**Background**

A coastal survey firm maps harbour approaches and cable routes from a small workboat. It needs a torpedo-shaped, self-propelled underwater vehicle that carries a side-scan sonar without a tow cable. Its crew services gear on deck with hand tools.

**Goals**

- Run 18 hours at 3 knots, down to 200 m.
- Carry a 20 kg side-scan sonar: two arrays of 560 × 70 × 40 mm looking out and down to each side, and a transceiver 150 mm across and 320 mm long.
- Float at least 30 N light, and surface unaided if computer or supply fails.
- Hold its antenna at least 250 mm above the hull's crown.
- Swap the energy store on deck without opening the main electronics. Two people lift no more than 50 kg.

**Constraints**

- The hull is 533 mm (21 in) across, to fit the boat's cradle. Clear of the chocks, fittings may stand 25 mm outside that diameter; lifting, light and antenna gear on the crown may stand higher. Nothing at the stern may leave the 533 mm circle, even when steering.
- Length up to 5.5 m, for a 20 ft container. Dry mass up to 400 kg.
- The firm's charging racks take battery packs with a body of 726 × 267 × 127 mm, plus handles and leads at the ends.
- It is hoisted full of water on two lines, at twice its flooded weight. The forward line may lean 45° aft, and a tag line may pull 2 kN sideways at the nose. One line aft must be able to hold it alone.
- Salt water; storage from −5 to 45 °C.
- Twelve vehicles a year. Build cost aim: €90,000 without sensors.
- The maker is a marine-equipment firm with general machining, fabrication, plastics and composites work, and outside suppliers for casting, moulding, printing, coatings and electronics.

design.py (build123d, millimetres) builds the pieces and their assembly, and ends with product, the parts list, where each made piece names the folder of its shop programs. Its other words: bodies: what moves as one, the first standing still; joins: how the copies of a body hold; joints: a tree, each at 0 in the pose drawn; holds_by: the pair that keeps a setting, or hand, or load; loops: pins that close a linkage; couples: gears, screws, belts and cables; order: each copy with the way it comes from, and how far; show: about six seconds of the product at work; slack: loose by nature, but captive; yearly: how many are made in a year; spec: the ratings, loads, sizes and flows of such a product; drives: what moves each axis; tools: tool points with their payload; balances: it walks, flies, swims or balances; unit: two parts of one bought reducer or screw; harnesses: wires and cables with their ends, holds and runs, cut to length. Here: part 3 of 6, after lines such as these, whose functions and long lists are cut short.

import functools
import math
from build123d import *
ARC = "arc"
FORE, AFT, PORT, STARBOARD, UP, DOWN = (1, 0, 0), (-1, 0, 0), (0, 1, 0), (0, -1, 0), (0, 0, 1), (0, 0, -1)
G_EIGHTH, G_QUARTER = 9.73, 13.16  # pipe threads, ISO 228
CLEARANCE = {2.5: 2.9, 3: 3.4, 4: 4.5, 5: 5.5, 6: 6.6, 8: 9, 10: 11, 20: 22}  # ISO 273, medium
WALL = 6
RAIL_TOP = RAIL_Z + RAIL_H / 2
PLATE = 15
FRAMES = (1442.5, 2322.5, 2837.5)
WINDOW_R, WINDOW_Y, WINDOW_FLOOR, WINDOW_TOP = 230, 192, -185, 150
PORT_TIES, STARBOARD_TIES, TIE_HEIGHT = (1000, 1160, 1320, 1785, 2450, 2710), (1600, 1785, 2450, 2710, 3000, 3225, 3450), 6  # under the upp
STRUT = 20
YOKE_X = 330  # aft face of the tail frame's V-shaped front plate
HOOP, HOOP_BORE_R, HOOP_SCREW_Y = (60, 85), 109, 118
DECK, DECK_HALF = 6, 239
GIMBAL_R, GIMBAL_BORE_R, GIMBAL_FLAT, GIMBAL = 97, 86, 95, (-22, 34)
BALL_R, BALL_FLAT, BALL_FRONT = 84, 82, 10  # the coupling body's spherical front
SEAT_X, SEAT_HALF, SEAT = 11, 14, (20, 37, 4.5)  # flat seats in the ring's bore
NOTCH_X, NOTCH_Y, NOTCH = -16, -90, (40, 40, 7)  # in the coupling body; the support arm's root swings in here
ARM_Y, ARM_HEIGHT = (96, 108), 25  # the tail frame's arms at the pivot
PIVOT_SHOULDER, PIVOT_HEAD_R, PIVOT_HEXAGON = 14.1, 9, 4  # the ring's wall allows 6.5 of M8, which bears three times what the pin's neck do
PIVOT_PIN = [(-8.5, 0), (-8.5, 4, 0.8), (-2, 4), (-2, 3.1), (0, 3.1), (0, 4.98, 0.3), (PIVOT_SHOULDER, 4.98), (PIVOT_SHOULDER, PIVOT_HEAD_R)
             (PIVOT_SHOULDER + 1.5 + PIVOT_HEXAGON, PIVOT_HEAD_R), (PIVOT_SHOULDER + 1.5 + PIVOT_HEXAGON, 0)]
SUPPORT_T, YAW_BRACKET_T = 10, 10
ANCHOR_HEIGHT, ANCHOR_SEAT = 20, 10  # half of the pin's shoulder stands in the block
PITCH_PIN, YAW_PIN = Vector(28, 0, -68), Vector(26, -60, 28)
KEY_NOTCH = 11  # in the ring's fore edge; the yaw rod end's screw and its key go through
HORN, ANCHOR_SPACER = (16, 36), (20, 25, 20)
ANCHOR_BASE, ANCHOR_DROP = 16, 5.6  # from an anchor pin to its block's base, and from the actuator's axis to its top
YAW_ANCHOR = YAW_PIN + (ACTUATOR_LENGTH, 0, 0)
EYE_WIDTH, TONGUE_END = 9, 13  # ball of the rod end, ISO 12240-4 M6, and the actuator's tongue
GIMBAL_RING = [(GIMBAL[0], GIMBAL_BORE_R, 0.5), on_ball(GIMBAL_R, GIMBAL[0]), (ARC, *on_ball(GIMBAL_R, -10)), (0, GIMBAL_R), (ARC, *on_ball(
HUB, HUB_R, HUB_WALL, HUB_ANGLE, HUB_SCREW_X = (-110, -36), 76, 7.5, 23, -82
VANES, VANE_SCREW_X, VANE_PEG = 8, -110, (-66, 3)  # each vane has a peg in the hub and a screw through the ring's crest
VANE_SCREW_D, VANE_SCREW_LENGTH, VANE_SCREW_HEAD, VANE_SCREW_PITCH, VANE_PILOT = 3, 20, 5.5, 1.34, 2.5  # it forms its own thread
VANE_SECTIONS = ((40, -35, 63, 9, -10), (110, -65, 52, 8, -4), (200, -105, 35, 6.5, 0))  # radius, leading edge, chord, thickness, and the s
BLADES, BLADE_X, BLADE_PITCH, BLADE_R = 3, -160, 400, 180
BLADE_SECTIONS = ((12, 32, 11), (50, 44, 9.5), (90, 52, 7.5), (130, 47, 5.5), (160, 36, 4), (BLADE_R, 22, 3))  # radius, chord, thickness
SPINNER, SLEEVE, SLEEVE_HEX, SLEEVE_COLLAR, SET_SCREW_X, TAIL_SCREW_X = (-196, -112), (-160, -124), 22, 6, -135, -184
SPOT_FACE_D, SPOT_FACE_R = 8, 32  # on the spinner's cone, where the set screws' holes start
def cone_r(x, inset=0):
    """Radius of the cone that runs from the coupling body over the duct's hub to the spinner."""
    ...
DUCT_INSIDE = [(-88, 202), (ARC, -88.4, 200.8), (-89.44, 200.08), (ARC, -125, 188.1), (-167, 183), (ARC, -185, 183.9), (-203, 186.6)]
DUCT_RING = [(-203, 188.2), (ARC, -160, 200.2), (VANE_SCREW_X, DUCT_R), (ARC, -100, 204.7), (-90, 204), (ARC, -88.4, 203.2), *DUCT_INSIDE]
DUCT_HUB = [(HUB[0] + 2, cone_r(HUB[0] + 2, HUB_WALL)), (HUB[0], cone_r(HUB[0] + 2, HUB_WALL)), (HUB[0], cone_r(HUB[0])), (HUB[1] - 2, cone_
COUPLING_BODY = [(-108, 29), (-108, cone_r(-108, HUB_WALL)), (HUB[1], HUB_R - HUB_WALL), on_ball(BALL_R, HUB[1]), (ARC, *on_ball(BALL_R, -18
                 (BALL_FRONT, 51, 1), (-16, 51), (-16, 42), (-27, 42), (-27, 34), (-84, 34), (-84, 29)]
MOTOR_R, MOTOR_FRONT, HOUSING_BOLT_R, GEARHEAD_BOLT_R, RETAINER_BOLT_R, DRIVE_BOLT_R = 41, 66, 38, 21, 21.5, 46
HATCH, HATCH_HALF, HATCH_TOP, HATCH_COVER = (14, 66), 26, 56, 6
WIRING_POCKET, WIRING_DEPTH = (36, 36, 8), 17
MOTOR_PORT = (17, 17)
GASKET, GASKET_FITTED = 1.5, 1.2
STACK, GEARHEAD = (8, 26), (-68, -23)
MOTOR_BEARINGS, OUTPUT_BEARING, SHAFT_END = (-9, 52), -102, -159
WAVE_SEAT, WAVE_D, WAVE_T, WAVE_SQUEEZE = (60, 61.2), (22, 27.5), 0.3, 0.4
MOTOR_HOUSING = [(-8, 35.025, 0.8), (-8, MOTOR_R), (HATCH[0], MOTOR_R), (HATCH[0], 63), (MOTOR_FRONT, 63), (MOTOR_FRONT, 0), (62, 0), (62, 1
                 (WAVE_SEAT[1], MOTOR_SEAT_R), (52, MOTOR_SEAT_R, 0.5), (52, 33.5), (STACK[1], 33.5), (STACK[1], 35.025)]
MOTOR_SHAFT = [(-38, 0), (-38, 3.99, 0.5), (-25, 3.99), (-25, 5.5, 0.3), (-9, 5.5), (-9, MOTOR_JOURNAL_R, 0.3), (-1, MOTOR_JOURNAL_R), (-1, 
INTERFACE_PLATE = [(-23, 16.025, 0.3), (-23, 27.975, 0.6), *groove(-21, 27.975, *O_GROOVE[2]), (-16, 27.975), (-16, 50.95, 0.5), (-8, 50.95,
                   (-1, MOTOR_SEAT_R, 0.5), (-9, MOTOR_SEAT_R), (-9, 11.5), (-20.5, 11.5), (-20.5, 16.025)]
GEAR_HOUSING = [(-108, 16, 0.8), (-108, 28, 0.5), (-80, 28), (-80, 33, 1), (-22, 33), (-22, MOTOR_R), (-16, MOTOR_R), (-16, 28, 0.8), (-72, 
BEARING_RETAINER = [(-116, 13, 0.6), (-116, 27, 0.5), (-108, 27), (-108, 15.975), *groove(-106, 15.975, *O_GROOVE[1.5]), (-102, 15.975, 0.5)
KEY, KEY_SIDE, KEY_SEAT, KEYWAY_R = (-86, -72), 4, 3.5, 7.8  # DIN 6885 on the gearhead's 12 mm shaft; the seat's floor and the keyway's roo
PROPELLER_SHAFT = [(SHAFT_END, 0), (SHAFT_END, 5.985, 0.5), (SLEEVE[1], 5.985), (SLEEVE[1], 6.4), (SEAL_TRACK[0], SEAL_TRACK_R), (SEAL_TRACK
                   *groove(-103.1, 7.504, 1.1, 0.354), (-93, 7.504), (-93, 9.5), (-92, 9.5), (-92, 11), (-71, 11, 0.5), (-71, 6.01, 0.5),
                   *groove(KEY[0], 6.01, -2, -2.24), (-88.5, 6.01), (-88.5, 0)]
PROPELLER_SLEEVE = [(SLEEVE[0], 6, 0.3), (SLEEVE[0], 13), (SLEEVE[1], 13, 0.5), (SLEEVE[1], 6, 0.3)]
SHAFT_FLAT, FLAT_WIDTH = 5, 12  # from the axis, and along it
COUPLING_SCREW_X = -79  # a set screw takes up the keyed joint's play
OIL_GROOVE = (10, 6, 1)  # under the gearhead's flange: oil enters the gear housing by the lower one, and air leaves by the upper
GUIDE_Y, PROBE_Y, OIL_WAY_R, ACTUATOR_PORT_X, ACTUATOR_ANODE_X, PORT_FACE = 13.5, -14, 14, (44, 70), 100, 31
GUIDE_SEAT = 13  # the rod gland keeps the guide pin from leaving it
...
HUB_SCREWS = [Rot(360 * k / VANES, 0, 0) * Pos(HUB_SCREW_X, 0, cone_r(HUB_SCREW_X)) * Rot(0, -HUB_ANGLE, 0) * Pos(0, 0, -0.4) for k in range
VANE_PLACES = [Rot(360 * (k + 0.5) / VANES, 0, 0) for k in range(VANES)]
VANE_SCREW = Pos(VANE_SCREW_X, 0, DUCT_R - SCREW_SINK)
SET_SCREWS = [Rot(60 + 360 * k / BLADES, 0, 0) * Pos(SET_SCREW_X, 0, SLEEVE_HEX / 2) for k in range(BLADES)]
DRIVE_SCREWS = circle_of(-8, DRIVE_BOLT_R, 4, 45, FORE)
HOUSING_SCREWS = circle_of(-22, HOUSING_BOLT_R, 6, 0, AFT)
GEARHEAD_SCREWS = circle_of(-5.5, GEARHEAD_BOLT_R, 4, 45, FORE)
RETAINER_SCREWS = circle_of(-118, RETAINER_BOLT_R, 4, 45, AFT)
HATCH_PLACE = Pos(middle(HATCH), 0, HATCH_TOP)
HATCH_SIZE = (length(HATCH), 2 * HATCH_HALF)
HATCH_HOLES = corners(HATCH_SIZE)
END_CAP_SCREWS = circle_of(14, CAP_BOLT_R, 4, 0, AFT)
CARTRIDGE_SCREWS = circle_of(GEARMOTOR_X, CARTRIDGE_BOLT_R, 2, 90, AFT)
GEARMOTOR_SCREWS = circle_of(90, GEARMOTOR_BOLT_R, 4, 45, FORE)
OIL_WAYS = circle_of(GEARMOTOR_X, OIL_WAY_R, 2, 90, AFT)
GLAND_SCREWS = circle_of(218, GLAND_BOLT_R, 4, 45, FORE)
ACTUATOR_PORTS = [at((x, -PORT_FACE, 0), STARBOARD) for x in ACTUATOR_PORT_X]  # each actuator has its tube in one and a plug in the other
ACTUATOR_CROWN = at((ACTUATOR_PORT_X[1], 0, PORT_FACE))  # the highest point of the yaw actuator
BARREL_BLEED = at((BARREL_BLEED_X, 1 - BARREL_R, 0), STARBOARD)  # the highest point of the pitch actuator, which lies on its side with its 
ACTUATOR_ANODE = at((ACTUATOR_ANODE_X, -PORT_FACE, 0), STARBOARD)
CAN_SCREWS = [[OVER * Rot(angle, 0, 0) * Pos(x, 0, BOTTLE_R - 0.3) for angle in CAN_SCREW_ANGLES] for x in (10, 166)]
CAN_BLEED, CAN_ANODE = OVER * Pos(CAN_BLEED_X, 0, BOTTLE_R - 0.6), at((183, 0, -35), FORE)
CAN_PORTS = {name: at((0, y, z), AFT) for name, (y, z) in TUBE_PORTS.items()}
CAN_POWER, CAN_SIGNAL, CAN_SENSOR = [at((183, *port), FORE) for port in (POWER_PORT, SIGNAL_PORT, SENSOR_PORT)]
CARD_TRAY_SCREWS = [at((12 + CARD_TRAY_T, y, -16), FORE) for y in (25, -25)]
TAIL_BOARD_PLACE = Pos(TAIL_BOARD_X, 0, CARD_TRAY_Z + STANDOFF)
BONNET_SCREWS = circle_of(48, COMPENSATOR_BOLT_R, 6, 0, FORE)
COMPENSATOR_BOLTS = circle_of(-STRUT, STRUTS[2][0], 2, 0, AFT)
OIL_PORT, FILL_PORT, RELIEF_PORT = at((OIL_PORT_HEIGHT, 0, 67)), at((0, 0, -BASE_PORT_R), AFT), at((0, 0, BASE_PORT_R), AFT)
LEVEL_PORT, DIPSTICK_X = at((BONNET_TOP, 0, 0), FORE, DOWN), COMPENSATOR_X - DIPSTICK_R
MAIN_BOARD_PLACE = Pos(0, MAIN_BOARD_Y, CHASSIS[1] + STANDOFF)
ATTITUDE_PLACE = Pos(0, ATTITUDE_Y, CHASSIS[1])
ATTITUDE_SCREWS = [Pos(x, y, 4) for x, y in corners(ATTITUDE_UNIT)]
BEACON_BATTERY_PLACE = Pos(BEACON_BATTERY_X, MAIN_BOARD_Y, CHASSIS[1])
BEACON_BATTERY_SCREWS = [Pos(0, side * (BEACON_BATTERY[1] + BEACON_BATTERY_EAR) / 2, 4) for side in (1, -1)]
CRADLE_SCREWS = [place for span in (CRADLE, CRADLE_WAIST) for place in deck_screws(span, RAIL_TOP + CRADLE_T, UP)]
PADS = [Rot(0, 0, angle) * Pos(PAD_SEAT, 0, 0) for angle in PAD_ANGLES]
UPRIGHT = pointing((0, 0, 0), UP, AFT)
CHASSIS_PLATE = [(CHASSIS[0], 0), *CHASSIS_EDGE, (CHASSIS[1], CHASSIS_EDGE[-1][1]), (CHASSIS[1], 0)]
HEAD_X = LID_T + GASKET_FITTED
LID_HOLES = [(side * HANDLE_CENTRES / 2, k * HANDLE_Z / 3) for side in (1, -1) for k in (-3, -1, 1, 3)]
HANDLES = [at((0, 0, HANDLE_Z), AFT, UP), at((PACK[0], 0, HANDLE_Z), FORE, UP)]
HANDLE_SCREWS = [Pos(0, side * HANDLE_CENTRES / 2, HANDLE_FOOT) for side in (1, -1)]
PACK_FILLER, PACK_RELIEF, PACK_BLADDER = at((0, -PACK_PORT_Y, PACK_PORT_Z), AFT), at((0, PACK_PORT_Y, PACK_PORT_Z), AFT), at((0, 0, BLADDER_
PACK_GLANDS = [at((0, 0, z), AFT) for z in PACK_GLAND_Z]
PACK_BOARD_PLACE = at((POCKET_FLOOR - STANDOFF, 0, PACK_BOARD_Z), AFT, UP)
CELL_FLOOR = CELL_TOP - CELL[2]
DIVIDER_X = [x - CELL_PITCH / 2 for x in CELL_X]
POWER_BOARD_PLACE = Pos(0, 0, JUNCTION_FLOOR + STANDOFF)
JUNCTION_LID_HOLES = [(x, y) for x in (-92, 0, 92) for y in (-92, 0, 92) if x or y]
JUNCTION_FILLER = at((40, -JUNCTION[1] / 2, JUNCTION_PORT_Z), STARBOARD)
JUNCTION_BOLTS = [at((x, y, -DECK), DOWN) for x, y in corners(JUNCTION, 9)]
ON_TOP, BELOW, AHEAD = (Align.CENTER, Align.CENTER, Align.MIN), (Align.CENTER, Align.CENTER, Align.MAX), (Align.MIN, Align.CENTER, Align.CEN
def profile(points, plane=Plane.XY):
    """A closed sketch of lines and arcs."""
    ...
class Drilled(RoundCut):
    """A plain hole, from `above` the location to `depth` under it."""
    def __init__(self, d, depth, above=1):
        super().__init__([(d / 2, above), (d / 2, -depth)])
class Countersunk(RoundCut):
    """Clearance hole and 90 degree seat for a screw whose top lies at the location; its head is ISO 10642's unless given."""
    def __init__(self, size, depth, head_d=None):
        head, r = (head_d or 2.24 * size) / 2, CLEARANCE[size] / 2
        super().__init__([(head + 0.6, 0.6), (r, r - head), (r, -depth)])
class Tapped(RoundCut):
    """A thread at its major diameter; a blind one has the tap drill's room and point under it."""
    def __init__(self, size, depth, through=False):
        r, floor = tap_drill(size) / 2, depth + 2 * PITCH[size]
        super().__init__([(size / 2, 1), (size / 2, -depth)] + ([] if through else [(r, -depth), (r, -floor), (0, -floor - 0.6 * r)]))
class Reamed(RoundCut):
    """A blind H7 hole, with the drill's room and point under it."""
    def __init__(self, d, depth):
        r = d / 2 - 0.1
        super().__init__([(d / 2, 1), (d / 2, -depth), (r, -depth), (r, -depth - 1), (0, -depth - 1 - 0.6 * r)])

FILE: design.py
# ======================================================================================================
# Tail frame and gimbal


def make_tail_yoke():
    outline = [(180, 28), (180, -30), (70, -156)]
    window = [(128, -14), (128, -34), (72, -97)]
    with BuildPart() as yoke:
        with BuildSketch(Plane.YZ) as plate:
            Polygon(*[(-y, z) for y, z in outline], *outline[::-1], align=None)
            Polygon(*[(-y, z) for y, z in window], *window[::-1], align=None, mode=Mode.SUBTRACT)
            fillet(plate.vertices(), 8)
        extrude(amount=PLATE)
        with Locations((-YOKE_X, 0, 0)):
            for places, size in ((YOKE_STRUT_BOLTS, 8), (within(HALVES, ARM_SCREWS), 6), (within(ANCHORS[:1], sunk(ANCHOR_THREADS, -PLATE - ANCHOR_SPACER[0])), 5)):
                with Locations(places):
                    Drilled(CLEARANCE[size], PLATE)
    return yoke.part


def make_tail_arm():
    with BuildPart() as arm:
        with BuildSketch() as plan:
            Polygon((-14, ARM_Y[0]), (HOOP[1] + 15, ARM_Y[0]), (YOKE_X, 146), (YOKE_X, 178), (YOKE_X - 30, 178), (HOOP[1], 128), (HOOP[1], ARM_Y[1]), (-14, ARM_Y[1]), align=None)
            with Locations((HOOP[1] - 2, ARM_Y[1] + 2)):
                Circle(4.5, mode=Mode.SUBTRACT)  # relief for the hoop's edge
            fillet(plan.vertices().filter_by(lambda v: v.X < 0), 2)
        extrude(amount=ARM_HEIGHT / 2, both=True)
        with Locations(at((0, ARM_Y[1], 0), PORT)):
            Drilled(12, length(ARM_Y))  # H7 for the bush
        with Locations(sunk(ARM_SCREWS, PLATE)):
            Tapped(6, 17)
        with Locations(sunk([HOOP_SCREW], length(HOOP))):
            Tapped(5, 12)
    return arm.part


TAIL_HOOP = [(HOOP[0], HOOP_BORE_R, 0.5), (HOOP[0], tail_r(HOOP[0], WALL + 0.1)), (ARC, 70, tail_r(70, WALL + 0.1)), (80, tail_r(80, WALL + 0.1)), (HOOP[1], tail_r(80, WALL + 0.1)), (HOOP[1], HOOP_BORE_R, 0.5)]


def make_tail_hoop():
    with BuildPart() as hoop:
        revolve(profile(TAIL_HOOP), Axis.X)
        with Locations(within(HALVES, [HOOP_SCREW])):
            Drilled(CLEARANCE[5], length(HOOP))
        with Locations(shell_threads(0, middle(HOOP) - 3)):
            Tapped(6, 12)
    return hoop.part


def gimbal_seats():
    """Seats of the support arm and the pitch horn."""
    with BuildSketch(Plane.YZ.offset(SEAT_X)) as seats:
        with PolarLocations(GIMBAL_BORE_R - SEAT[0] / 2, 2, 180, 180):
            RectangleRounded(*SEAT)
    return seats.sketch


def key_notch():
    with BuildSketch(Plane(YAW_PIN + (KEY_NOTCH / 2, 0, 0))) as notch:
        SlotCenterToCenter(KEY_NOTCH, KEY_NOTCH)
    return notch.sketch


def make_gimbal_ring():
    with BuildPart() as ring:
        revolve(profile(GIMBAL_RING), Axis.X)
        extrude(gimbal_seats(), GIMBAL[1], mode=Mode.SUBTRACT)
        bushes = sunk(YAW_PIVOTS, BALL_FLAT - GIMBAL_FLAT)
        with Locations(PITCH_PIVOTS + bushes):
            Drilled(42, 0, above=5)
        with Locations(PITCH_PIVOTS):
            Tapped(8, 12, through=True)
        with Locations(bushes):
            Drilled(12, 12)  # H7 for the bushes
        for places, size, head_room in ((SUPPORT_SCREWS, 6, 11), (HORN_SCREWS, 5, 9.5)):
            with Locations(places):
                Drilled(CLEARANCE[size], 6)
                Drilled(head_room, 0, above=8)
        extrude(key_notch(), GIMBAL_R, mode=Mode.SUBTRACT)
    return ring.part


def make_pivot_pin():
    with BuildPart() as pin:
        revolve(profile(PIVOT_PIN), Axis.X)
        with BuildSketch(Plane.YZ.offset(PIVOT_SHOULDER + 1.5)):
            Circle(10)
            RegularPolygon(6.5, 6, major_radius=False, mode=Mode.SUBTRACT)
        extrude(amount=PIVOT_HEXAGON, mode=Mode.SUBTRACT)
    return pin.part

def make_support_arm():
    end, top = YAW_ANCHOR.X, YAW_ANCHOR.Z - ANCHOR_DROP
    with BuildPart() as arm:
        with BuildSketch(Plane.XZ) as side:
            Polygon((SEAT_X + 1, SEAT_HALF), (SEAT_X + 1, -SEAT_HALF), (40, -SEAT_HALF), (110, -32), (end + 16, -32), (end + 16, top), (end - 13, top), (end - 13, -4), (66, -4), (44, SEAT_HALF), align=None)
            fillet(side.vertices(), 3)
        extrude(amount=-SUPPORT_T)
        with Locations((0, GIMBAL_BORE_R, 0)):
            with Locations(sunk(SUPPORT_SCREWS, 3)):
                Tapped(6, SUPPORT_T, through=True)
            with Locations(within(ANCHORS[1:], sunk(ANCHOR_THREADS, -SUPPORT_T))):
                Drilled(CLEARANCE[5], SUPPORT_T)
            with Locations(ARM_ANODE):
                Tapped(4, SUPPORT_T, through=True)
    return arm.part


def make_pitch_horn():
    half, low, top, trough = EYE_WIDTH / 2, PITCH_PIN.Z - 6.5, PITCH_PIN.Z + 9, PITCH_PIN.Z - 8
    section = [(-SEAT_HALF, -GIMBAL_BORE_R), (SEAT_HALF, -GIMBAL_BORE_R), (SEAT_HALF, top), (half, top), (half, trough), (ARC, 0, trough - half), (-half, trough), (-half, low), (-SEAT_HALF, low)]
    with BuildPart() as horn:
        extrude(profile(section, Plane.YZ.offset(HORN[0])), length(HORN), FORE)
        for screw, through in zip(sunk(HORN_SCREWS, 4), (False, True)):
            with Locations(screw):
                Tapped(5, 12 if through else 10, through)
        with Locations(at(PITCH_PIN + (0, half, 0), STARBOARD)):
            Tapped(6, SEAT_HALF, through=True)
    return horn.part


def make_yaw_bracket():
    top = YAW_PIN.Z - EYE_WIDTH / 2
    with BuildPart() as bracket:
        with BuildSketch(Plane.XZ) as side:
            Polygon((BALL_FRONT, -21), (BALL_FRONT + YAW_BRACKET_T, -21), (BALL_FRONT + YAW_BRACKET_T, top - 11), (34, top - 11), (34, top), (BALL_FRONT, top), align=None)
            fillet(side.vertices().sort_by_distance((BALL_FRONT + YAW_BRACKET_T, top - 11))[0], 4.5)
        extrude(amount=8, both=True)
        with Locations((0, -YAW_PIN.Y, 0)), Locations(YAW_BRACKET_SCREWS):
            Drilled(CLEARANCE[5], YAW_BRACKET_T)
        with Locations((YAW_PIN.X, 0, top)):
            Tapped(6, 12, through=True)
    return bracket.part


def make_anchor_block():
    with BuildPart() as block:
        with BuildSketch() as plan:
            with Locations(((ANCHOR_BASE - 9) / 2, 0)):
                Rectangle(ANCHOR_BASE + 9, 21)
            fillet(plan.vertices().group_by(Axis.X)[0], 8)
        extrude(amount=-ANCHOR_HEIGHT)
        Tapped(5, ANCHOR_HEIGHT, through=True)
        Drilled(6, ANCHOR_SEAT)
        with Locations(ANCHOR_THREADS):
            Tapped(5, 11.5)
    return block.part


def make_anchor_spacer():
    with BuildPart() as spacer:
        with Locations((ANCHOR_BASE, 0, -ANCHOR_HEIGHT / 2)):
            Box(*ANCHOR_SPACER, align=AHEAD)
        with Locations(sunk(ANCHOR_THREADS, -ANCHOR_SPACER[0])):
            Drilled(CLEARANCE[5], ANCHOR_SPACER[0])
    return spacer.part


# ======================================================================================================
# Thruster


def arm_notch():
    with BuildSketch(Plane.YZ.offset(NOTCH_X)) as notch:
        with Locations((NOTCH_Y, 0)):
            RectangleRounded(*NOTCH)
    return notch.sketch


def make_coupling_body():
    with BuildPart() as body:
        revolve(profile(COUPLING_BODY), Axis.X)
        extrude(arm_notch(), BALL_FRONT - NOTCH_X, mode=Mode.SUBTRACT)
        with Locations(YAW_PIVOTS):
            Drilled(15, 0, above=5)
            Tapped(8, 11)
        with Locations(*sunk(DRIVE_SCREWS, 8), BODY_ANODE):
            Tapped(4, 10)
        with Locations(sunk(YAW_BRACKET_SCREWS, YAW_BRACKET_T)):
            Tapped(5, 12)
        with Locations(sunk(HUB_SCREWS, HUB_WALL * math.cos(math.radians(HUB_ANGLE)) - 0.4)):
            Tapped(5, 11)
    return body.part


def make_motor_housing():
    with BuildPart() as housing:
        revolve(profile(MOTOR_HOUSING), Axis.X)
        with BuildSketch(Plane.YZ.offset(HATCH[0])):
            Circle(70)
            Circle(MOTOR_R, mode=Mode.SUBTRACT)
            Rectangle(2 * HATCH_HALF, HATCH_TOP, align=(Align.CENTER, Align.MIN), mode=Mode.SUBTRACT)
            fillet(vertices().filter_by(lambda v: abs(abs(v.X) - HATCH_HALF) < 0.01 and v.Y < MOTOR_R), 9)
        extrude(amount=length(HATCH), mode=Mode.SUBTRACT)
        with BuildSketch(Plane(HATCH_PLACE)):
            RectangleRounded(*WIRING_POCKET)
        extrude(amount=-WIRING_DEPTH, mode=Mode.SUBTRACT)
        with Locations(HATCH_PLACE):
            Drilled(19, 30)
            with Locations(HATCH_HOLES):
                Tapped(3, 10)
        with Locations(sunk(HOUSING_SCREWS, 14)):
            Tapped(3, 7)
        with Locations(at((MOTOR_FRONT, *MOTOR_PORT), FORE)):
            Tapped(G_QUARTER, 15, through=True)
    return housing.part


def make_motor_cover():
    with BuildPart() as cover:
        with BuildSketch():
            RectangleRounded(*HATCH_SIZE, 3)
            with Locations(HATCH_HOLES):
                Circle(CLEARANCE[3] / 2, mode=Mode.SUBTRACT)
        extrude(amount=HATCH_COVER)
        with Locations((0, 0, HATCH_COVER)):
            Tapped(G_EIGHTH, HATCH_COVER, through=True)  # the drive is bled here, at its highest point
    return cover.part


def make_motor_gasket():
    with BuildPart() as gasket:
        with BuildSketch():
            RectangleRounded(*HATCH_SIZE, 3)
            RectangleRounded(*WIRING_POCKET, mode=Mode.SUBTRACT)
            with Locations(HATCH_HOLES):
                Circle(CLEARANCE[3] / 2, mode=Mode.SUBTRACT)
        extrude(amount=GASKET)
    return gasket.part


def make_motor_shaft():
    with BuildPart() as shaft:
        revolve(profile(MOTOR_SHAFT), Axis.X)
    return shaft.part


def oil_grooves():
    with BuildSketch(Plane.YZ.offset(GEARHEAD[1])) as channel:
        with PolarLocations(GEARHEAD_BOLT_R + OIL_GROOVE[0] / 2, 2, 90):
            SlotCenterToCenter(*OIL_GROOVE[:2])
    return channel.sketch


def make_interface_plate():
    with BuildPart() as plate:
        revolve(profile(INTERFACE_PLATE), Axis.X)
        extrude(oil_grooves(), OIL_GROOVE[2], mode=Mode.SUBTRACT)
        with Locations(circle_of(GEARHEAD[1], GEARHEAD_BOLT_R, 2, 90, AFT)):
            Drilled(CLEARANCE[4], 22)  # oil passes round the gearhead to the output bearing and the seal
        with Locations(DRIVE_SCREWS):
            Drilled(CLEARANCE[4], 8)
        with Locations(sunk(HOUSING_SCREWS, 6)):
            Drilled(CLEARANCE[3], 8)
        with Locations(GEARHEAD_SCREWS):
            Drilled(CLEARANCE[4], 18)
            Drilled(7.5, 0, above=5)
    return plate.part


def make_gear_housing():
    with BuildPart() as housing:
        revolve(profile(GEAR_HOUSING), Axis.X)
        with Locations(HOUSING_SCREWS):
            Drilled(CLEARANCE[3], 6)
        with Locations(sunk(RETAINER_SCREWS, 10)):
            Tapped(3, 7)
    return housing.part


def make_bearing_retainer():
    with BuildPart() as retainer:
        revolve(profile(BEARING_RETAINER), Axis.X)
        with Locations(sunk(RETAINER_SCREWS, 2)):
            Drilled(CLEARANCE[3], 8)
    return retainer.part


def make_seal_retainer():
    with BuildPart() as disc:
        with BuildSketch():
            Circle(27)
            Circle(9.5, mode=Mode.SUBTRACT)
            with PolarLocations(RETAINER_BOLT_R, 4, 45):
                Circle(CLEARANCE[3] / 2, mode=Mode.SUBTRACT)
        extrude(amount=2)
    return disc.part


def make_propeller_shaft():
    with BuildPart() as shaft:
        revolve(profile(PROPELLER_SHAFT), Axis.X)
        with Locations(sunk(SET_SCREWS, SLEEVE_HEX / 2 - SHAFT_FLAT)):
            Box(FLAT_WIDTH, 12, 3, align=ON_TOP, mode=Mode.SUBTRACT)  # three flats at 120 degrees
        with Locations(at((SHAFT_END, 0, 0), AFT)):
            Tapped(6, 13)
        with Locations((KEY[0], 0, 0)):
            Box(length(KEY) + 2, KEYWAY_R, KEY_SIDE, align=(Align.MIN, Align.MIN, Align.CENTER), mode=Mode.SUBTRACT)
        with Locations((COUPLING_SCREW_X, 0, 11)):
            Tapped(5, 8, through=True)
    return shaft.part


def make_propeller_sleeve():
    with BuildPart() as sleeve:
        revolve(profile(PROPELLER_SLEEVE), Axis.X)
        with BuildSketch(Plane.YZ.offset(SLEEVE[0])):
            Circle(14)
            RegularPolygon(SLEEVE_HEX / 2, 6, major_radius=False, mode=Mode.SUBTRACT)
        extrude(amount=length(SLEEVE) - SLEEVE_COLLAR, mode=Mode.SUBTRACT)
        with Locations(SET_SCREWS):
            Tapped(5, 7, through=True)
    return sleeve.part


def foil(radius, lead_x, chord, thickness, turn, pivot=0.0):
    """A foil section across z, turned about the point that lies `pivot` of the chord behind its leading edge."""
    side = [(1, 0.14), (0.75, 0.55), (0.5, 0.89), (0.3, 1), (0.12, 0.83), (0.03, 0.47)]
    points = [((pivot - s) * chord, t * thickness / 2) for s, t in side + [(0, 0)] + [(s, -t) for s, t in side[::-1]]]
    points[0], points[-1] = (points[0][0], 0.6), (points[-1][0], -0.6)
    with BuildSketch(Plane(Pos(lead_x, 0, radius) * Rot(0, 0, turn))) as section:
        with BuildLine():
            Spline(points)
            Line(points[-1], points[0])
        make_face()
    return section.sketch


def propeller_blade():
    with BuildPart() as blade:
        loft([foil(r, BLADE_X, chord, thickness, -math.degrees(math.atan2(2 * math.pi * r, BLADE_PITCH)), 0.45) for r, chord, thickness in BLADE_SECTIONS])
    return blade.part


def propeller_casting():
    with BuildPart() as propeller:
        revolve(profile([(SPINNER[0], 0), (SPINNER[0], cone_r(SPINNER[0])), (SPINNER[1], cone_r(SPINNER[1])), (SPINNER[1], 37), (SLEEVE[1] - SLEEVE_COLLAR, 19), (SLEEVE[1] - SLEEVE_COLLAR, 0)]), Axis.X)
        with Locations([Rot(360 * k / BLADES, 0, 0) for k in range(BLADES)]):
            add(propeller_blade())
        fillet(propeller.edges(Select.NEW), 3)
        with BuildSketch(Plane.YZ.offset(SLEEVE[0] - 0.3)):
            RegularPolygon(SLEEVE_HEX / 2 + 0.1, 6, major_radius=False)
        extrude(amount=length(SLEEVE), mode=Mode.SUBTRACT)
        with Locations(at((TAIL_SCREW_X, 0, 0), AFT)):
            Drilled(8.5, 30)  # for the shoulder screw, which backs up the set screws
            Drilled(13.5, 0, above=20)
    return propeller.part


def make_propeller():
    with BuildPart() as propeller:
        add(propeller_casting())
        with Locations(SET_SCREWS):
            Drilled(5.5, 1, above=30)
        with Locations(sunk(SET_SCREWS, SLEEVE_HEX / 2 - SPOT_FACE_R)):
            Drilled(SPOT_FACE_D, 0, above=5)
    return propeller.part


def make_duct_ring():
    with BuildPart() as ring:  # ring, vanes and hub are bonded instead of cast as one
        revolve(profile(DUCT_RING), Axis.X)
        with Locations(VANE_PLACES), Locations(VANE_SCREW):
            Countersunk(VANE_SCREW_D, VANE_SCREW_LENGTH, VANE_SCREW_HEAD)
    return ring.part


def make_duct_hub():
    with BuildPart() as hub:
        revolve(profile(DUCT_HUB), Axis.X)
        with Locations(HUB_SCREWS):
            Countersunk(5, 10)
        with Locations(VANE_PLACES), Locations((*VANE_PEG, cone_r(VANE_PEG[0]))):
            Drilled(6.2, 12, above=3)
    return hub.part


def make_duct_vane():
    with BuildPart() as vane:
        loft([foil(*section) for section in VANE_SECTIONS])
        passage = [(-30, cone_r(-30) + GLUE_GAP), (-30, 200), *[(*p[:-1], p[-1] - 0.05) for p in DUCT_INSIDE[2:5]], (-167, cone_r(-167) + GLUE_GAP)]
        revolve(profile(passage), Axis.X, mode=Mode.INTERSECT)
        with Locations((*VANE_PEG, cone_r(VANE_PEG[0]))):
            Cylinder(3, 10)
        with Locations(VANE_SCREW):
            Drilled(VANE_PILOT, VANE_SCREW_LENGTH + 2)
    return vane.part


# ======================================================================================================
# Steering actuator


def make_actuator_body():
    with BuildPart() as body:
        revolve(profile(ACTUATOR_BODY), Axis.X)
        with Locations(sunk(END_CAP_SCREWS, 6) + sunk(CARTRIDGE_SCREWS, 10)):
            Tapped(3, 7)
        with Locations(sunk(GLAND_SCREWS, 16)):
            Tapped(2.5, 5)
        with Locations(*ACTUATOR_PORTS, ACTUATOR_CROWN, ACTUATOR_ANODE):
            Drilled(15.5, 0, above=3)
        with Locations(*ACTUATOR_PORTS, ACTUATOR_CROWN):
            Tapped(G_EIGHTH, 9, through=True)
        with Locations(BARREL_BLEED):
            Drilled(10, 0, above=3)
            Tapped(4, 6, through=True)
        with Locations(ACTUATOR_ANODE):
            Tapped(4, 8)
    return body.part


def make_actuator_cap():
    with BuildPart() as cap:
        revolve(profile(ACTUATOR_CAP), Axis.X)
        with Locations(HALVES), Locations((0, 0, EYE_WIDTH / 2)):
            Box(2 * TONGUE_END, 30, 10, align=ON_TOP, mode=Mode.SUBTRACT)  # leaves the tongue
        Hole(4)  # H7 for the bush
        with Locations(END_CAP_SCREWS):
            Drilled(CLEARANCE[3], 6)
    return cap.part


def make_motor_plate():
    with BuildPart() as plate:
        revolve(profile(MOTOR_PLATE), Axis.X)
        with Locations(GEARMOTOR_SCREWS):
            Drilled(CLEARANCE[2.5], 4)
        with Locations(CARTRIDGE_SCREWS + OIL_WAYS + [at((GEARMOTOR_X, PROBE_Y, 0), AFT)]):
            Drilled(CLEARANCE[3], 4)
    return plate.part


def make_bearing_block():
    through = INNER_STOP - BEARING_BLOCK[0][0]
    with BuildPart() as block:
        revolve(profile(BEARING_BLOCK), Axis.X)
        with Locations(sunk(CARTRIDGE_SCREWS, 4)):
            Drilled(CLEARANCE[3], 6)
        with Locations(sunk(OIL_WAYS, 4)):
            Drilled(CLEARANCE[3], through)  # for the oil that the rod displaces
        with Locations(at((INNER_STOP, GUIDE_Y, 0), FORE)):
            Reamed(4, GUIDE_SEAT)
        with Locations(at((INNER_STOP, PROBE_Y, 0), FORE)):
            Drilled(3.1, through)
    return block.part


def make_lead_screw():
    with BuildPart() as screw:
        revolve(profile(LEAD_SCREW), Axis.X)
        with Locations((SPINDLE_SCREW_X, 0, 5.5)):
            Tapped(3, 5, through=True)
    return screw.part


def make_screw_locknut():
    with BuildPart() as nut:
        revolve(profile(SCREW_LOCKNUT), Axis.X)
        with BuildSketch(Plane.YZ.offset(LOCKNUT[0])):
            RegularPolygon(LOCKNUT_FLATS / 2, 6, major_radius=False)
        extrude(amount=length(LOCKNUT), mode=Mode.INTERSECT)
    return nut.part


def nut_slots():
    with BuildSketch(Plane.YZ.offset(NUT_X)) as slots:
        with Locations((GUIDE_Y + 4, 0)):
            SlotCenterToCenter(8.4, 4.1)  # runs on the guide pin
        with Locations((PROBE_Y - 4, 0)):
            SlotCenterToCenter(8, 5)  # passes the probe, and the oil
    return slots.sketch


def make_drive_nut():
    with BuildPart() as nut:
        revolve(profile(DRIVE_NUT), Axis.X)
        extrude(nut_slots(), NUT_FLANGE, mode=Mode.SUBTRACT)
        with Locations(at((NUT_X, -8, 0), AFT)):
            Drilled(4.1, 2)  # the probe's magnet
    return nut.part


def make_push_rod():
    with BuildPart() as rod:
        revolve(profile(PUSH_ROD), Axis.X)
        with Locations(at((248, 0, 0), FORE)):
            Tapped(6, 16)
        with Locations((ROD_THREAD[1] + RELIEF / 2, 0, 6.3)):
            Drilled(1.5, 3)  # lets the oil out ahead of the screw
    return rod.part


def make_rod_gland():
    with BuildPart() as gland:
        revolve(profile(ROD_GLAND), Axis.X)
        with Locations(sunk(GLAND_SCREWS, 4)):
            Drilled(CLEARANCE[2.5], 12)
    return gland.part


def make_wiper_cap():
    with BuildPart() as cap:
        revolve(profile(WIPER_CAP), Axis.X)
        with Locations(GLAND_SCREWS):
            Drilled(CLEARANCE[2.5], 4)
    return cap.part


# ======================================================================================================
# Tail controller and oil compensator


def make_controller_can():
    with BuildPart() as can:
        revolve(profile(CONTROLLER_CAN), Axis.X)
        with Locations(CAN_SCREWS[0] + CAN_SCREWS[1]):
            Countersunk(4, 8)
        with Locations(CAN_BLEED):  # the highest point of the oil circuit
            Drilled(15.5, 0, above=3)
            Tapped(G_EIGHTH, 9, through=True)
    return can.part


def make_controller_aft_cap():
    with BuildPart() as cap:
        revolve(profile(AFT_CAP), Axis.X)
        with Locations(sunk(CAN_SCREWS[0], 4.75)):
            Tapped(4, 6.5)
        for name, place in CAN_PORTS.items():
            with Locations(place):
                Tapped(G_QUARTER if name == "thruster" else G_EIGHTH, 12, through=True)
        with Locations(sunk(CARD_TRAY_SCREWS, CARD_TRAY_T)):
            Tapped(4, 7)
    return cap.part


def make_controller_fore_cap():
    with BuildPart() as cap:
        revolve(profile(FORE_CAP), Axis.X)
        with Locations(sunk(CAN_SCREWS[1], 4.75)):
            Tapped(4, 6.5)
        with Locations(CAN_ANODE):
            Tapped(4, 7)
        for place, size in ((CAN_POWER, 18), (CAN_SIGNAL, 12), (CAN_SENSOR, 12)):
            with Locations(place):
                Tapped(size, 12, through=True)
    return cap.part


def make_card_tray():
    t, x, z, end = CARD_TRAY_T, 12, CARD_TRAY_Z, TAIL_BOARD_X + TAIL_BOARD[0] / 2
    with BuildPart() as tray:
        with BuildSketch(Plane.XZ) as side:
            Polygon((x, -8), (x, z - t), (end, z - t), (end, z), (x + t, z), (x + t, -8), align=None)
            fillet(side.vertices().sort_by_distance((x + t, z))[0], t)
            fillet(side.vertices().sort_by_distance((x, z - t))[0], 2 * t)
        extrude(amount=CARD_TRAY_HALF, both=True)
        with Locations(CARD_TRAY_SCREWS):
            Drilled(CLEARANCE[4], t)
        with Locations(board_posts(TAIL_BOARD_PLACE, TAIL_BOARD)):
            Tapped(3, t, through=True)
    return tray.part


def bare_board(size, holes=()):
    """holes: (x, y, d), beside those for the four screws."""
    with BuildPart() as board:
        with BuildSketch():
            Rectangle(*size)
            with Locations(corners(size)):
                Circle(1.6, mode=Mode.SUBTRACT)
            for x, y, d in holes:
                with Locations((x, y)):
                    Circle(d / 2, mode=Mode.SUBTRACT)
        extrude(amount=BOARD_T)
    return board.part


def make_tail_board():
    return bare_board(TAIL_BOARD, [(PHASE_HEADER[0] + side * 8, PHASE_HEADER[1] - 3.2, 3) for side in (1, -1)])  # pegs of the Mega-Fit header


def make_main_board():
    return bare_board(MAIN_BOARD)


def make_power_board():
    return bare_board(POWER_BOARD, [(*spot, FUSE_PEG) for spot in FUSE_HOLDERS.values()])


def make_battery_board():
    return bare_board(PACK_BOARD, [(*PACK_FUSE, FUSE_PEG), *[(z - PACK_BOARD_Z, 0, PACK_LEAD_HOLE) for z in PACK_GLAND_Z]])  # the two leads are soldered in


def make_compensator_body():
    with BuildPart() as body:
        revolve(profile(COMPENSATOR_BODY), Axis.X)
        with Locations(sunk(BONNET_SCREWS, 9)):
            Tapped(5, 13)
        with Locations(sunk(COMPENSATOR_BOLTS, STRUT)):
            Tapped(6, 17)
        with Locations(OIL_PORT):
            Drilled(17, 0, above=3)
            Tapped(G_EIGHTH, 20, through=True)
        with Locations(FILL_PORT, RELIEF_PORT):
            Tapped(G_EIGHTH, 10, through=True)
    return body.part


def make_compensator_bonnet():
    with BuildPart() as bonnet:
        revolve(profile(COMPENSATOR_BONNET), Axis.X)
        with Locations(BONNET_SCREWS):
            Drilled(CLEARANCE[5], 9)
        with Locations(LEVEL_PORT):
            Tapped(12, 8, through=True)
        with Locations(circle_of(BONNET_TOP, DIPSTICK_R, 4, 0, FORE)):
            Drilled(8.5, 8)  # for the sea, and the dipstick
    return bonnet.part


def make_compensator_piston():
    with BuildPart() as piston:
        revolve(profile(COMPENSATOR_PISTON), Axis.X)
    return piston.part


def make_compensator_spring():
    with BuildPart() as spring:
        Cylinder(SPRING_D / 2, SPRING_FITTED, align=ON_TOP)
        Hole(SPRING_D / 2 - SPRING_WIRE)
    return spring.part


# ======================================================================================================
# Sphere, batteries and junction box


def make_sphere_cradle():
    with BuildPart() as cradle:
        with BuildSketch():
            RectangleRounded(length(CRADLE), 2 * CRADLE_HALF, 6)
            Circle(CRADLE_BORE_R, mode=Mode.SUBTRACT)
            with Locations(PADS):
                Rectangle(10, 1.5 * PAD[1], align=(Align.MIN, Align.CENTER))  # straight seats for the pads
            with Locations([Rot(0, 0, -angle) * Pos(SPHERE_KEY_REACH, 0) for angle in SPHERE_KEY_ANGLES]):
                RectangleRounded(30, SPHERE_KEY_SLOT, 3, align=(Align.MAX, Align.CENTER), mode=Mode.SUBTRACT)
        extrude(amount=CRADLE_T)
        with Locations((-SPHERE_X, 0, -RAIL_TOP)), Locations(CRADLE_SCREWS):
            Countersunk(5, CRADLE_T)
    return cradle.part


def make_sphere_key():
    with BuildPart() as key:
        revolve(profile(SPHERE_KEY), Axis.X)
    return key.part

def make_chassis_plate():
    with BuildPart() as plate:
        revolve(profile(CHASSIS_PLATE), Axis.X)
        with Locations(UPRIGHT.inverse()):
            with Locations(board_posts(MAIN_BOARD_PLACE, MAIN_BOARD)):
                Tapped(3, length(CHASSIS), through=True)
            with Locations(within([ATTITUDE_PLACE], sunk(ATTITUDE_SCREWS, 4)) + within([BEACON_BATTERY_PLACE], sunk(BEACON_BATTERY_SCREWS, 4))):
                Tapped(4, length(CHASSIS), through=True)
            with Locations((0, CHASSIS_HOLE_Y, CHASSIS[1])):
                Drilled(15, length(CHASSIS))  # lets water down to the leak probe, and its lead up
    return plate.part


def make_battery_case():
    with BuildPart() as case:  # stays on as the skin of the cast block
        with BuildSketch(Plane.YZ):
            RectangleRounded(*PACK[1:], PACK_CORNER)
            RectangleRounded(PACK[1] - 2 * CASE_WALL, PACK[2] - 2 * CASE_WALL, PACK_CORNER - CASE_WALL, mode=Mode.SUBTRACT)
        extrude(amount=PACK[0] - END_RIM - HEAD_END)
        roof = Plane((middle(POUR) - HEAD_END, 0, PACK[2] / 2))
        extrude(pour_slot(0, roof), -CASE_WALL, mode=Mode.SUBTRACT)
        extrude(pour_slot(POUR_LEDGE, roof), -POUR_COVER_T, mode=Mode.SUBTRACT)
    return case.part


def pour_slot(margin, plane=Plane.XY):
    with BuildSketch(plane) as slot:
        SlotOverall(length(POUR) + 2 * margin, POUR_W + 2 * margin)
    return slot.sketch


def make_pour_cover():
    with BuildPart() as cover:
        extrude(pour_slot(POUR_LEDGE - GLUE_GAP), POUR_COVER_T)
    return cover.part


def make_cell_divider():
    with BuildPart() as divider:
        with BuildSketch(Plane.YZ):
            with Locations((0, CELL_FLOOR)):
                Rectangle(CELL[1], DIVIDER_TOP - CELL_FLOOR, align=(Align.CENTER, Align.MIN))
                Rectangle(TENON, 2 * CARRIER_T)
            with Locations((0, STRINGER_Z)):
                Rectangle(CELL[1] + 2 * CARRIER_T, TENON)
        extrude(amount=CARRIER_T / 2, both=True)
    return divider.part


def stringer_blank():
    with BuildPart() as strip, Locations((middle(STRINGER), 0, 0)):
        Box(length(STRINGER), STRINGER_W, CARRIER_T, align=ON_TOP)
    return strip.part


def make_cell_stringer():
    with BuildPart() as stringer:
        add(stringer_blank())
        with Locations([(x, 0, 0) for x in DIVIDER_X]):
            Box(CARRIER_T + CARRIER_PLAY, TENON + CARRIER_PLAY, CARRIER_T, align=ON_TOP, mode=Mode.SUBTRACT)
    return stringer.part


def case_section(x, inset, corner=PACK_CORNER - CASE_WALL, top=None):
    """A section across the pack that lies `inset` inside the case's wall."""
    half = PACK[2] / 2 - CASE_WALL - inset
    height = (-half, top or half)
    with BuildSketch(Plane.YZ.offset(x)) as section, Locations((0, middle(height))):
        RectangleRounded(PACK[1] - 2 * (CASE_WALL + inset), length(height), corner)
    return section.sketch


def make_battery_end_plate():
    with BuildPart() as plate:
        with BuildSketch(Plane.YZ):
            RectangleRounded(*PACK[1:], PACK_CORNER)
        extrude(amount=END_RIM)
        extrude(case_section(0, GLUE_GAP) - case_section(0, END_SPIGOT_WALL), END_SPIGOT, AFT)  # cemented into the case
        extrude(case_section(0, END_SPIGOT_WALL, top=END_RECESS_TOP), END_RIM - END_PLATE_T, mode=Mode.SUBTRACT)
        with Locations(Pos(END_RIM - PACK[0], 0, 0) * HANDLES[1]), Locations(sunk(HANDLE_SCREWS, HANDLE_FOOT)):
            Tapped(5, 11.5)
    return plate.part


def make_battery_head():
    with BuildPart() as head:
        with BuildSketch(Plane.YZ.offset(HEAD_X)):
            RectangleRounded(*PACK[1:], PACK_CORNER)
        extrude(amount=HEAD_END - HEAD_X)
        extrude(case_section(HEAD_END, GLUE_GAP), HEAD_SPIGOT)
        with BuildSketch(Plane.YZ):
            RectangleRounded(*POCKET, 11)
        extrude(amount=POCKET_FLOOR, mode=Mode.SUBTRACT)
        with BuildSketch(Plane.YZ), Locations((0, POCKET[1] / 2 - 12)):
            RectangleRounded(POCKET[0], 24, 11)  # the cells' leads come through
        extrude(amount=HEAD_END + HEAD_SPIGOT, mode=Mode.SUBTRACT)
        with Locations([at((HEAD_X, y, z), AFT) for y, z in LID_HOLES]):
            Tapped(5, 12)
        with Locations(board_posts(PACK_BOARD_PLACE, PACK_BOARD)):
            Tapped(3, HEAD_END + HEAD_SPIGOT - POCKET_FLOOR, through=True)
    return head.part


def make_battery_lid():
    with BuildPart() as lid:
        with BuildSketch(Plane.YZ):
            RectangleRounded(*PACK[1:], PACK_CORNER)
            with Locations(LID_HOLES):
                Circle(CLEARANCE[5] / 2, mode=Mode.SUBTRACT)
        extrude(amount=LID_T)
        with Locations(PACK_GLANDS):
            Tapped(12, LID_T, through=True)
        with Locations(PACK_FILLER, PACK_RELIEF, PACK_BLADDER):
            Tapped(G_EIGHTH, LID_T, through=True)
    return lid.part


def make_battery_gasket():
    with BuildPart() as gasket:
        with BuildSketch(Plane.YZ):
            RectangleRounded(*PACK[1:], PACK_CORNER)
            RectangleRounded(*POCKET, 11, mode=Mode.SUBTRACT)
            with Locations(LID_HOLES):
                Circle(CLEARANCE[5] / 2, mode=Mode.SUBTRACT)
        extrude(amount=GASKET)
    return gasket.part


def make_cell_link():
    with BuildPart() as link:
        with BuildSketch():
            RectangleRounded(CELL_PITCH + 24, 20, 3)
        extrude(amount=1)
    return link.part


def make_battery_tray():
    t, r = TRAY_T, TRAY_BEND
    with BuildPart() as tray:
        for plane, half, height, width in ((Plane.YZ, TRAY_HALF[1], *TRAY_SIDE), (Plane.XZ, TRAY_HALF[0], *TRAY_END)):
            with BuildSketch(plane) as channel:
                Polygon((-half - t, height), (-half - t, 0), (half + t, 0), (half + t, height), (half, height), (half, t), (-half, t), (-half, height), align=None)
                fillet(channel.vertices().filter_by(lambda v: abs(v.Y - t) < 0.01), r)
                fillet(channel.vertices().filter_by(lambda v: v.Y < 0.01), r + t)
            extrude(amount=width / 2, both=True)
        with Locations([(x - PACK_X - PACK[0] / 2, 0, -WINDOW_FLOOR) for x in FRAMES[1:]]), Locations(TRAY_SCREWS):
            Countersunk(5, t)
    return tray.part


JUNCTION_POCKET = (JUNCTION[0] - 2 * JUNCTION_WALL, JUNCTION[1] - 2 * JUNCTION_WALL, 12)


def make_junction_box():
    with BuildPart() as box:
        with BuildSketch():
            RectangleRounded(*JUNCTION[:2], 6)
        extrude(amount=JUNCTION[2])
        with BuildSketch(Plane.XY.offset(JUNCTION_FLOOR)):
            RectangleRounded(*JUNCTION_POCKET)
        extrude(amount=JUNCTION[2], mode=Mode.SUBTRACT)
        for names, size in ((JUNCTION_POWER, 18), (JUNCTION_SIGNAL, 12)):
            with Locations([junction_port(name) for name in names]):
                Tapped(size, JUNCTION_WALL + 1, through=True)
        with Locations(JUNCTION_FILLER):
            Tapped(G_EIGHTH, JUNCTION_WALL + 1, through=True)
        with Locations([(x, y, JUNCTION[2]) for x, y in JUNCTION_LID_HOLES]):
            Tapped(5, 14)
        with Locations(sunk(JUNCTION_BOLTS, DECK)):
            Tapped(6, 16)
        with Locations(board_posts(POWER_BOARD_PLACE, POWER_BOARD)):
            Tapped(3, 7)
    return box.part


def make_junction_lid():
    with BuildPart() as lid:
        with BuildSketch():
            RectangleRounded(*JUNCTION[:2], 6)
            Circle(MEMBRANE_D / 2, mode=Mode.SUBTRACT)
            with Locations(JUNCTION_LID_HOLES):
                Circle(CLEARANCE[5] / 2, mode=Mode.SUBTRACT)
        extrude(amount=JUNCTION_LID)
    return lid.part


def make_junction_gasket():
    with BuildPart() as gasket:
        with BuildSketch():
            RectangleRounded(*JUNCTION[:2], 6)
            with Locations(JUNCTION_LID_HOLES):
                Circle(CLEARANCE[5] / 2, mode=Mode.SUBTRACT)
        extrude(amount=GASKET)
    return gasket.part


# ======================================================================================================
# Bought parts, drawn simply

CAP_HEAD = {2.5: (4.5, 2), 3: (5.5, 2.5), 4: (7, 3), 5: (8.5, 4), 6: (10, 5), 8: (13, 6), 10: (16, 8)}  # ISO 4762: head, key
SUNK_KEY = {4: 2.5, 5: 3, 6: 4}  # ISO 10642
BEARINGS = {"6001": (12, 17.1, 28, 8), "6002": (15, 20.4, 32, 9), "698": (8, 11.5, 19, 6)}  # bore, inner ring, outside, width
FITTING_HEIGHT, GLAND_HEIGHT = 20, 22
POWER_MOUTH, SIGNAL_MOUTH, POWER_SHANK, SIGNAL_SHANK = 24, 20, 16, 22  # bulkhead connectors: above and below the seat
POWER_WELL, SIGNAL_WELL, POWER_PLUG, SIGNAL_PLUG = (17, 10), (12, 9), (21, 52), (15, 40)  # diameter and length of a plug's locking sleeve, and of its moulding
BUTTON_ANODE = (15, 14)


def make_screw(name):
    standard, size = SCREWS[name].split(" M")
    d, long = map(float, size.split("x"))
    tip = [(0, -long), (d / 2, -long, 0.12 * d)]
    if standard == "ISO4762":
        outline, key, top = [*tip, (d / 2, 0), (CAP_HEAD[d][0] / 2, 0), (CAP_HEAD[d][0] / 2, d, 0.1 * d), (0, d)], CAP_HEAD[d][1], d
    elif standard == "ISO10642":
        outline, key, top = [*tip, (d / 2, -0.62 * d), (1.12 * d, 0), (0, 0)], SUNK_KEY[d], 0
    else:
        outline, key, top = [*tip, (d / 2, 0), (0, 0)], d / 2, 0
    with BuildPart() as screw:
        revolve(profile(outline, Plane.XZ), Axis.Z)
        with BuildSketch(Plane.XY.offset(top)):
            RegularPolygon(key / 2, 6, major_radius=False)
        extrude(amount=-0.44 * d, mode=Mode.SUBTRACT)
    return screw.part


def make_vane_screw():
    r, head = VANE_SCREW_D / 2, VANE_SCREW_HEAD / 2
    with BuildPart() as screw:
        revolve(profile([(0, -VANE_SCREW_LENGTH), (r, -VANE_SCREW_LENGTH, 0.4), (r, r - head), (head, 0), (0, 0)], Plane.XZ), Axis.Z)
        with BuildSketch():
            RegularPolygon(1.2, 6)
        extrude(amount=-1.1, mode=Mode.SUBTRACT)
    return screw.part


def make_nut(size, flats, height):
    with BuildPart() as nut:
        with BuildSketch():
            RegularPolygon(flats / 2, 6, major_radius=False)
            Circle(size / 2, mode=Mode.SUBTRACT)
        extrude(amount=height)
    return nut.part


def make_round(outline):
    """A bought part that is round about z, from its (radius, z) outline."""
    with BuildPart() as part:
        revolve(profile(outline, Plane.XZ), Axis.Z)
    return part.part


def make_pin(d, long):
    return make_round([(0, 0), (d / 2, 0, 0.1 * d), (d / 2, long, 0.1 * d), (0, long)])


def make_sleeve(bore, outside, width):
    return make_round([(bore / 2, 0), (outside / 2, 0), (outside / 2, width), (bore / 2, width)])


def make_inner_ring(name):
    bore, ring, _, width = BEARINGS[name]
    return make_round([(bore / 2, 0, 0.3), (ring / 2, 0), (ring / 2, width), (bore / 2, width, 0.3)])


def make_outer_ring(name):
    _, ring, outside, width = BEARINGS[name]
    return make_round([(ring / 2 + 0.3, 0), (outside / 2, 0, 0.3), (outside / 2, width, 0.3), (ring / 2 + 0.3, width)])


def make_wave_washer():
    rise = length(WAVE_SEAT) + WAVE_SQUEEZE - WAVE_T
    turns = [math.radians(a) for a in range(0, 361, 10)]
    rims = [Edge.make_spline([(d / 2 * math.cos(t), d / 2 * math.sin(t), rise * math.sin(1.5 * t) ** 2 - WAVE_SQUEEZE / 2) for t in turns], tangents=[PORT, PORT]) for d in WAVE_D]
    with BuildPart() as washer:
        add(Solid.extrude(Face.make_surface_from_curves(*rims), (0, 0, WAVE_T)))
    return washer.part


def make_shaft_circlip(seat, thickness, width, lug, gap):
    with BuildPart() as circlip:
        with BuildSketch():
            with Locations((0, 0.2 * width)):
                Circle(seat / 2 + 0.8 * width)
            Rectangle(gap + 1.7 * lug, seat, align=(Align.CENTER, Align.MAX))
            Circle(seat / 2 + lug, mode=Mode.INTERSECT)
            Circle(seat / 2, mode=Mode.SUBTRACT)
            Rectangle(gap, seat, align=(Align.CENTER, Align.MAX), mode=Mode.SUBTRACT)
            with Locations([(side * (gap / 2 + 0.42 * lug), -seat / 2 - 0.35 * lug) for side in (1, -1)]):
                Circle(0.2 * lug, mode=Mode.SUBTRACT)
        extrude(amount=thickness)
    return circlip.part


def make_bore_circlip():
    with BuildPart() as circlip:
        with BuildSketch():
            Circle(10)
            with Locations((0, -0.44)):
                Circle(8.24, mode=Mode.SUBTRACT)
            with PolarLocations(7.9, 2, 235, 140):
                Circle(2)
                Circle(1, mode=Mode.SUBTRACT)
            Rectangle(5, 20, align=(Align.CENTER, Align.MAX), mode=Mode.SUBTRACT)
        extrude(amount=1)
    return circlip.part


def make_bush(bore, outside, long, flange):
    return make_round([(bore / 2, 1 - long), (outside / 2, 1 - long, 0.4), (outside / 2, 0), (flange / 2, 0), (flange / 2, 1), (bore / 2, 1, 0.3)])


def make_o_ring(name):
    bore, cord = O_RINGS[name]
    with BuildPart() as ring:
        Torus((bore + cord) / 2, cord / 2)
    return ring.part


def make_hexagon_fitting(thread, shank, flats, hexagon, body, height, bore, mouth=None):
    """A gland, tube fitting, connector or standoff: thread below z = 0, hexagon and round body above."""
    with BuildPart() as fitting:
        Cylinder(thread / 2, shank, align=BELOW)
        Cylinder(body / 2, height, align=ON_TOP)
        with BuildSketch():
            RegularPolygon(flats / 2, 6, major_radius=False)
        extrude(amount=hexagon)
        with Locations((0, 0, height)):
            Drilled(bore, mouth or height + shank)
    return fitting.part


def socket_well(bore, depth):
    """The ring that takes a plug's shell, round the contact block; it is cut down from z = 0."""
    return Pos(0, 0, -depth) * make_sleeve(bore - 4, bore, depth)


def make_connector(thread, shank, flats, hexagon, body, height, bore, depth):
    with BuildPart() as connector:
        add(make_hexagon_fitting(thread, shank, flats, hexagon, body, height, 1.5, depth))
        with Locations((0, 0, height)):
            add(socket_well(bore, depth), mode=Mode.SUBTRACT)
    return connector.part


def make_through_connector():
    with BuildPart() as connector:
        add(make_connector(16, SIGNAL_SHANK, 22, 6, 16, SIGNAL_MOUTH, *SIGNAL_WELL))
        with Locations(at((0, 0, -SIGNAL_SHANK), DOWN)):
            add(socket_well(*SIGNAL_WELL), mode=Mode.SUBTRACT)
    return connector.part


def make_wet_plug(well, moulding):
    """Moulded on its cable; the sleeve screws into the socket under z = 0."""
    sleeve, r, long = well[0] / 2, moulding[0] / 2, moulding[1]
    return make_round([(0, 0), (sleeve - 1.9, 0), (sleeve - 1.9, 1 - well[1]), (sleeve, 1 - well[1], 0.5), (sleeve, 0), (r, 0), (r, long / 2), (0.7 * r, long), (0, long)])


def make_relief_valve():
    return make_hexagon_fitting(G_EIGHTH, 7, 14, 6, 12, 16, 4, 3)


def make_bladder():
    with BuildPart() as bladder:
        add(make_hexagon_fitting(G_EIGHTH, 7, 14, BLADDER_STEM, 12, BLADDER_STEM, 5))
        for k in range(2 * BLADDER_FOLDS):
            with BuildSketch(Plane.XY.offset(BLADDER_STEM + k * BLADDER_FOLD / 2)):
                SlotOverall(*[size - 12 * (k % 2 == 0) for size in BLADDER])
            extrude(amount=BLADDER_FOLD / 2)
    return bladder.part


def make_tie_mount():
    with BuildPart() as mount:
        Box(19, 19, 2, align=ON_TOP)
        Box(12, 5, TIE_HEIGHT, align=ON_TOP)
        with Locations((0, 0, 2)):
            Box(7, 5, 2.5, align=ON_TOP, mode=Mode.SUBTRACT)
    return mount.part


def make_shoulder_screw(thread, thread_length, d, long, head, head_height):
    """ISO 7379; the shoulder seats on z = 0."""
    r, top = d / 2 - 0.015, long + head_height
    with BuildPart() as screw:
        add(make_round([(0, -thread_length), (thread / 2, -thread_length, 0.5), (thread / 2, 0), (r, 0), (r, long), (head / 2, long), (head / 2, top, 0.4), (0, top)]))
        with BuildSketch(Plane.XY.offset(top)):
            RegularPolygon(d / 4, 6, major_radius=False)
        extrude(amount=-2.5, mode=Mode.SUBTRACT)
    return screw.part


def make_oil_plug():
    with BuildPart() as plug:
        add(make_round([(0, -8), (G_EIGHTH / 2, -8, 0.5), (G_EIGHTH / 2, 0), (7, 0), (7, 3, 0.4), (0, 3)]))
        with BuildSketch(Plane.XY.offset(3)):
            RegularPolygon(2.5, 6, major_radius=False)
        extrude(amount=-5, mode=Mode.SUBTRACT)
    return plug.part


def make_bleed_screw():
    with BuildPart() as screw:
        add(make_round([(0, -4), (2, -4, 0.4), (2, 0), (4, 0), (4, 3, 0.6), (0, 3)]))
        with BuildSketch(Plane.XY.offset(3)):
            RegularPolygon(1.25, 6, major_radius=False)
        extrude(amount=-2, mode=Mode.SUBTRACT)
    return screw.part


def make_level_sensor():
    with BuildPart() as sensor:
        add(make_hexagon_fitting(12, 8, 17, 6, LEVEL_SENSOR[0], LEVEL_SENSOR[1], 1, 0.5))
        Cylinder(2, BONNET_TOP - SPRING_SEAT, align=BELOW)  # its sprung plunger follows the piston
    return sensor.part


def make_fill_extension():
    with BuildPart() as extension:
        add(make_hexagon_fitting(G_EIGHTH, 7, 14, FILL_EXTENSION, 13, FILL_EXTENSION, 5))
        with Locations((0, 0, FILL_EXTENSION)):
            Drilled(G_EIGHTH, 9)
    return extension.part
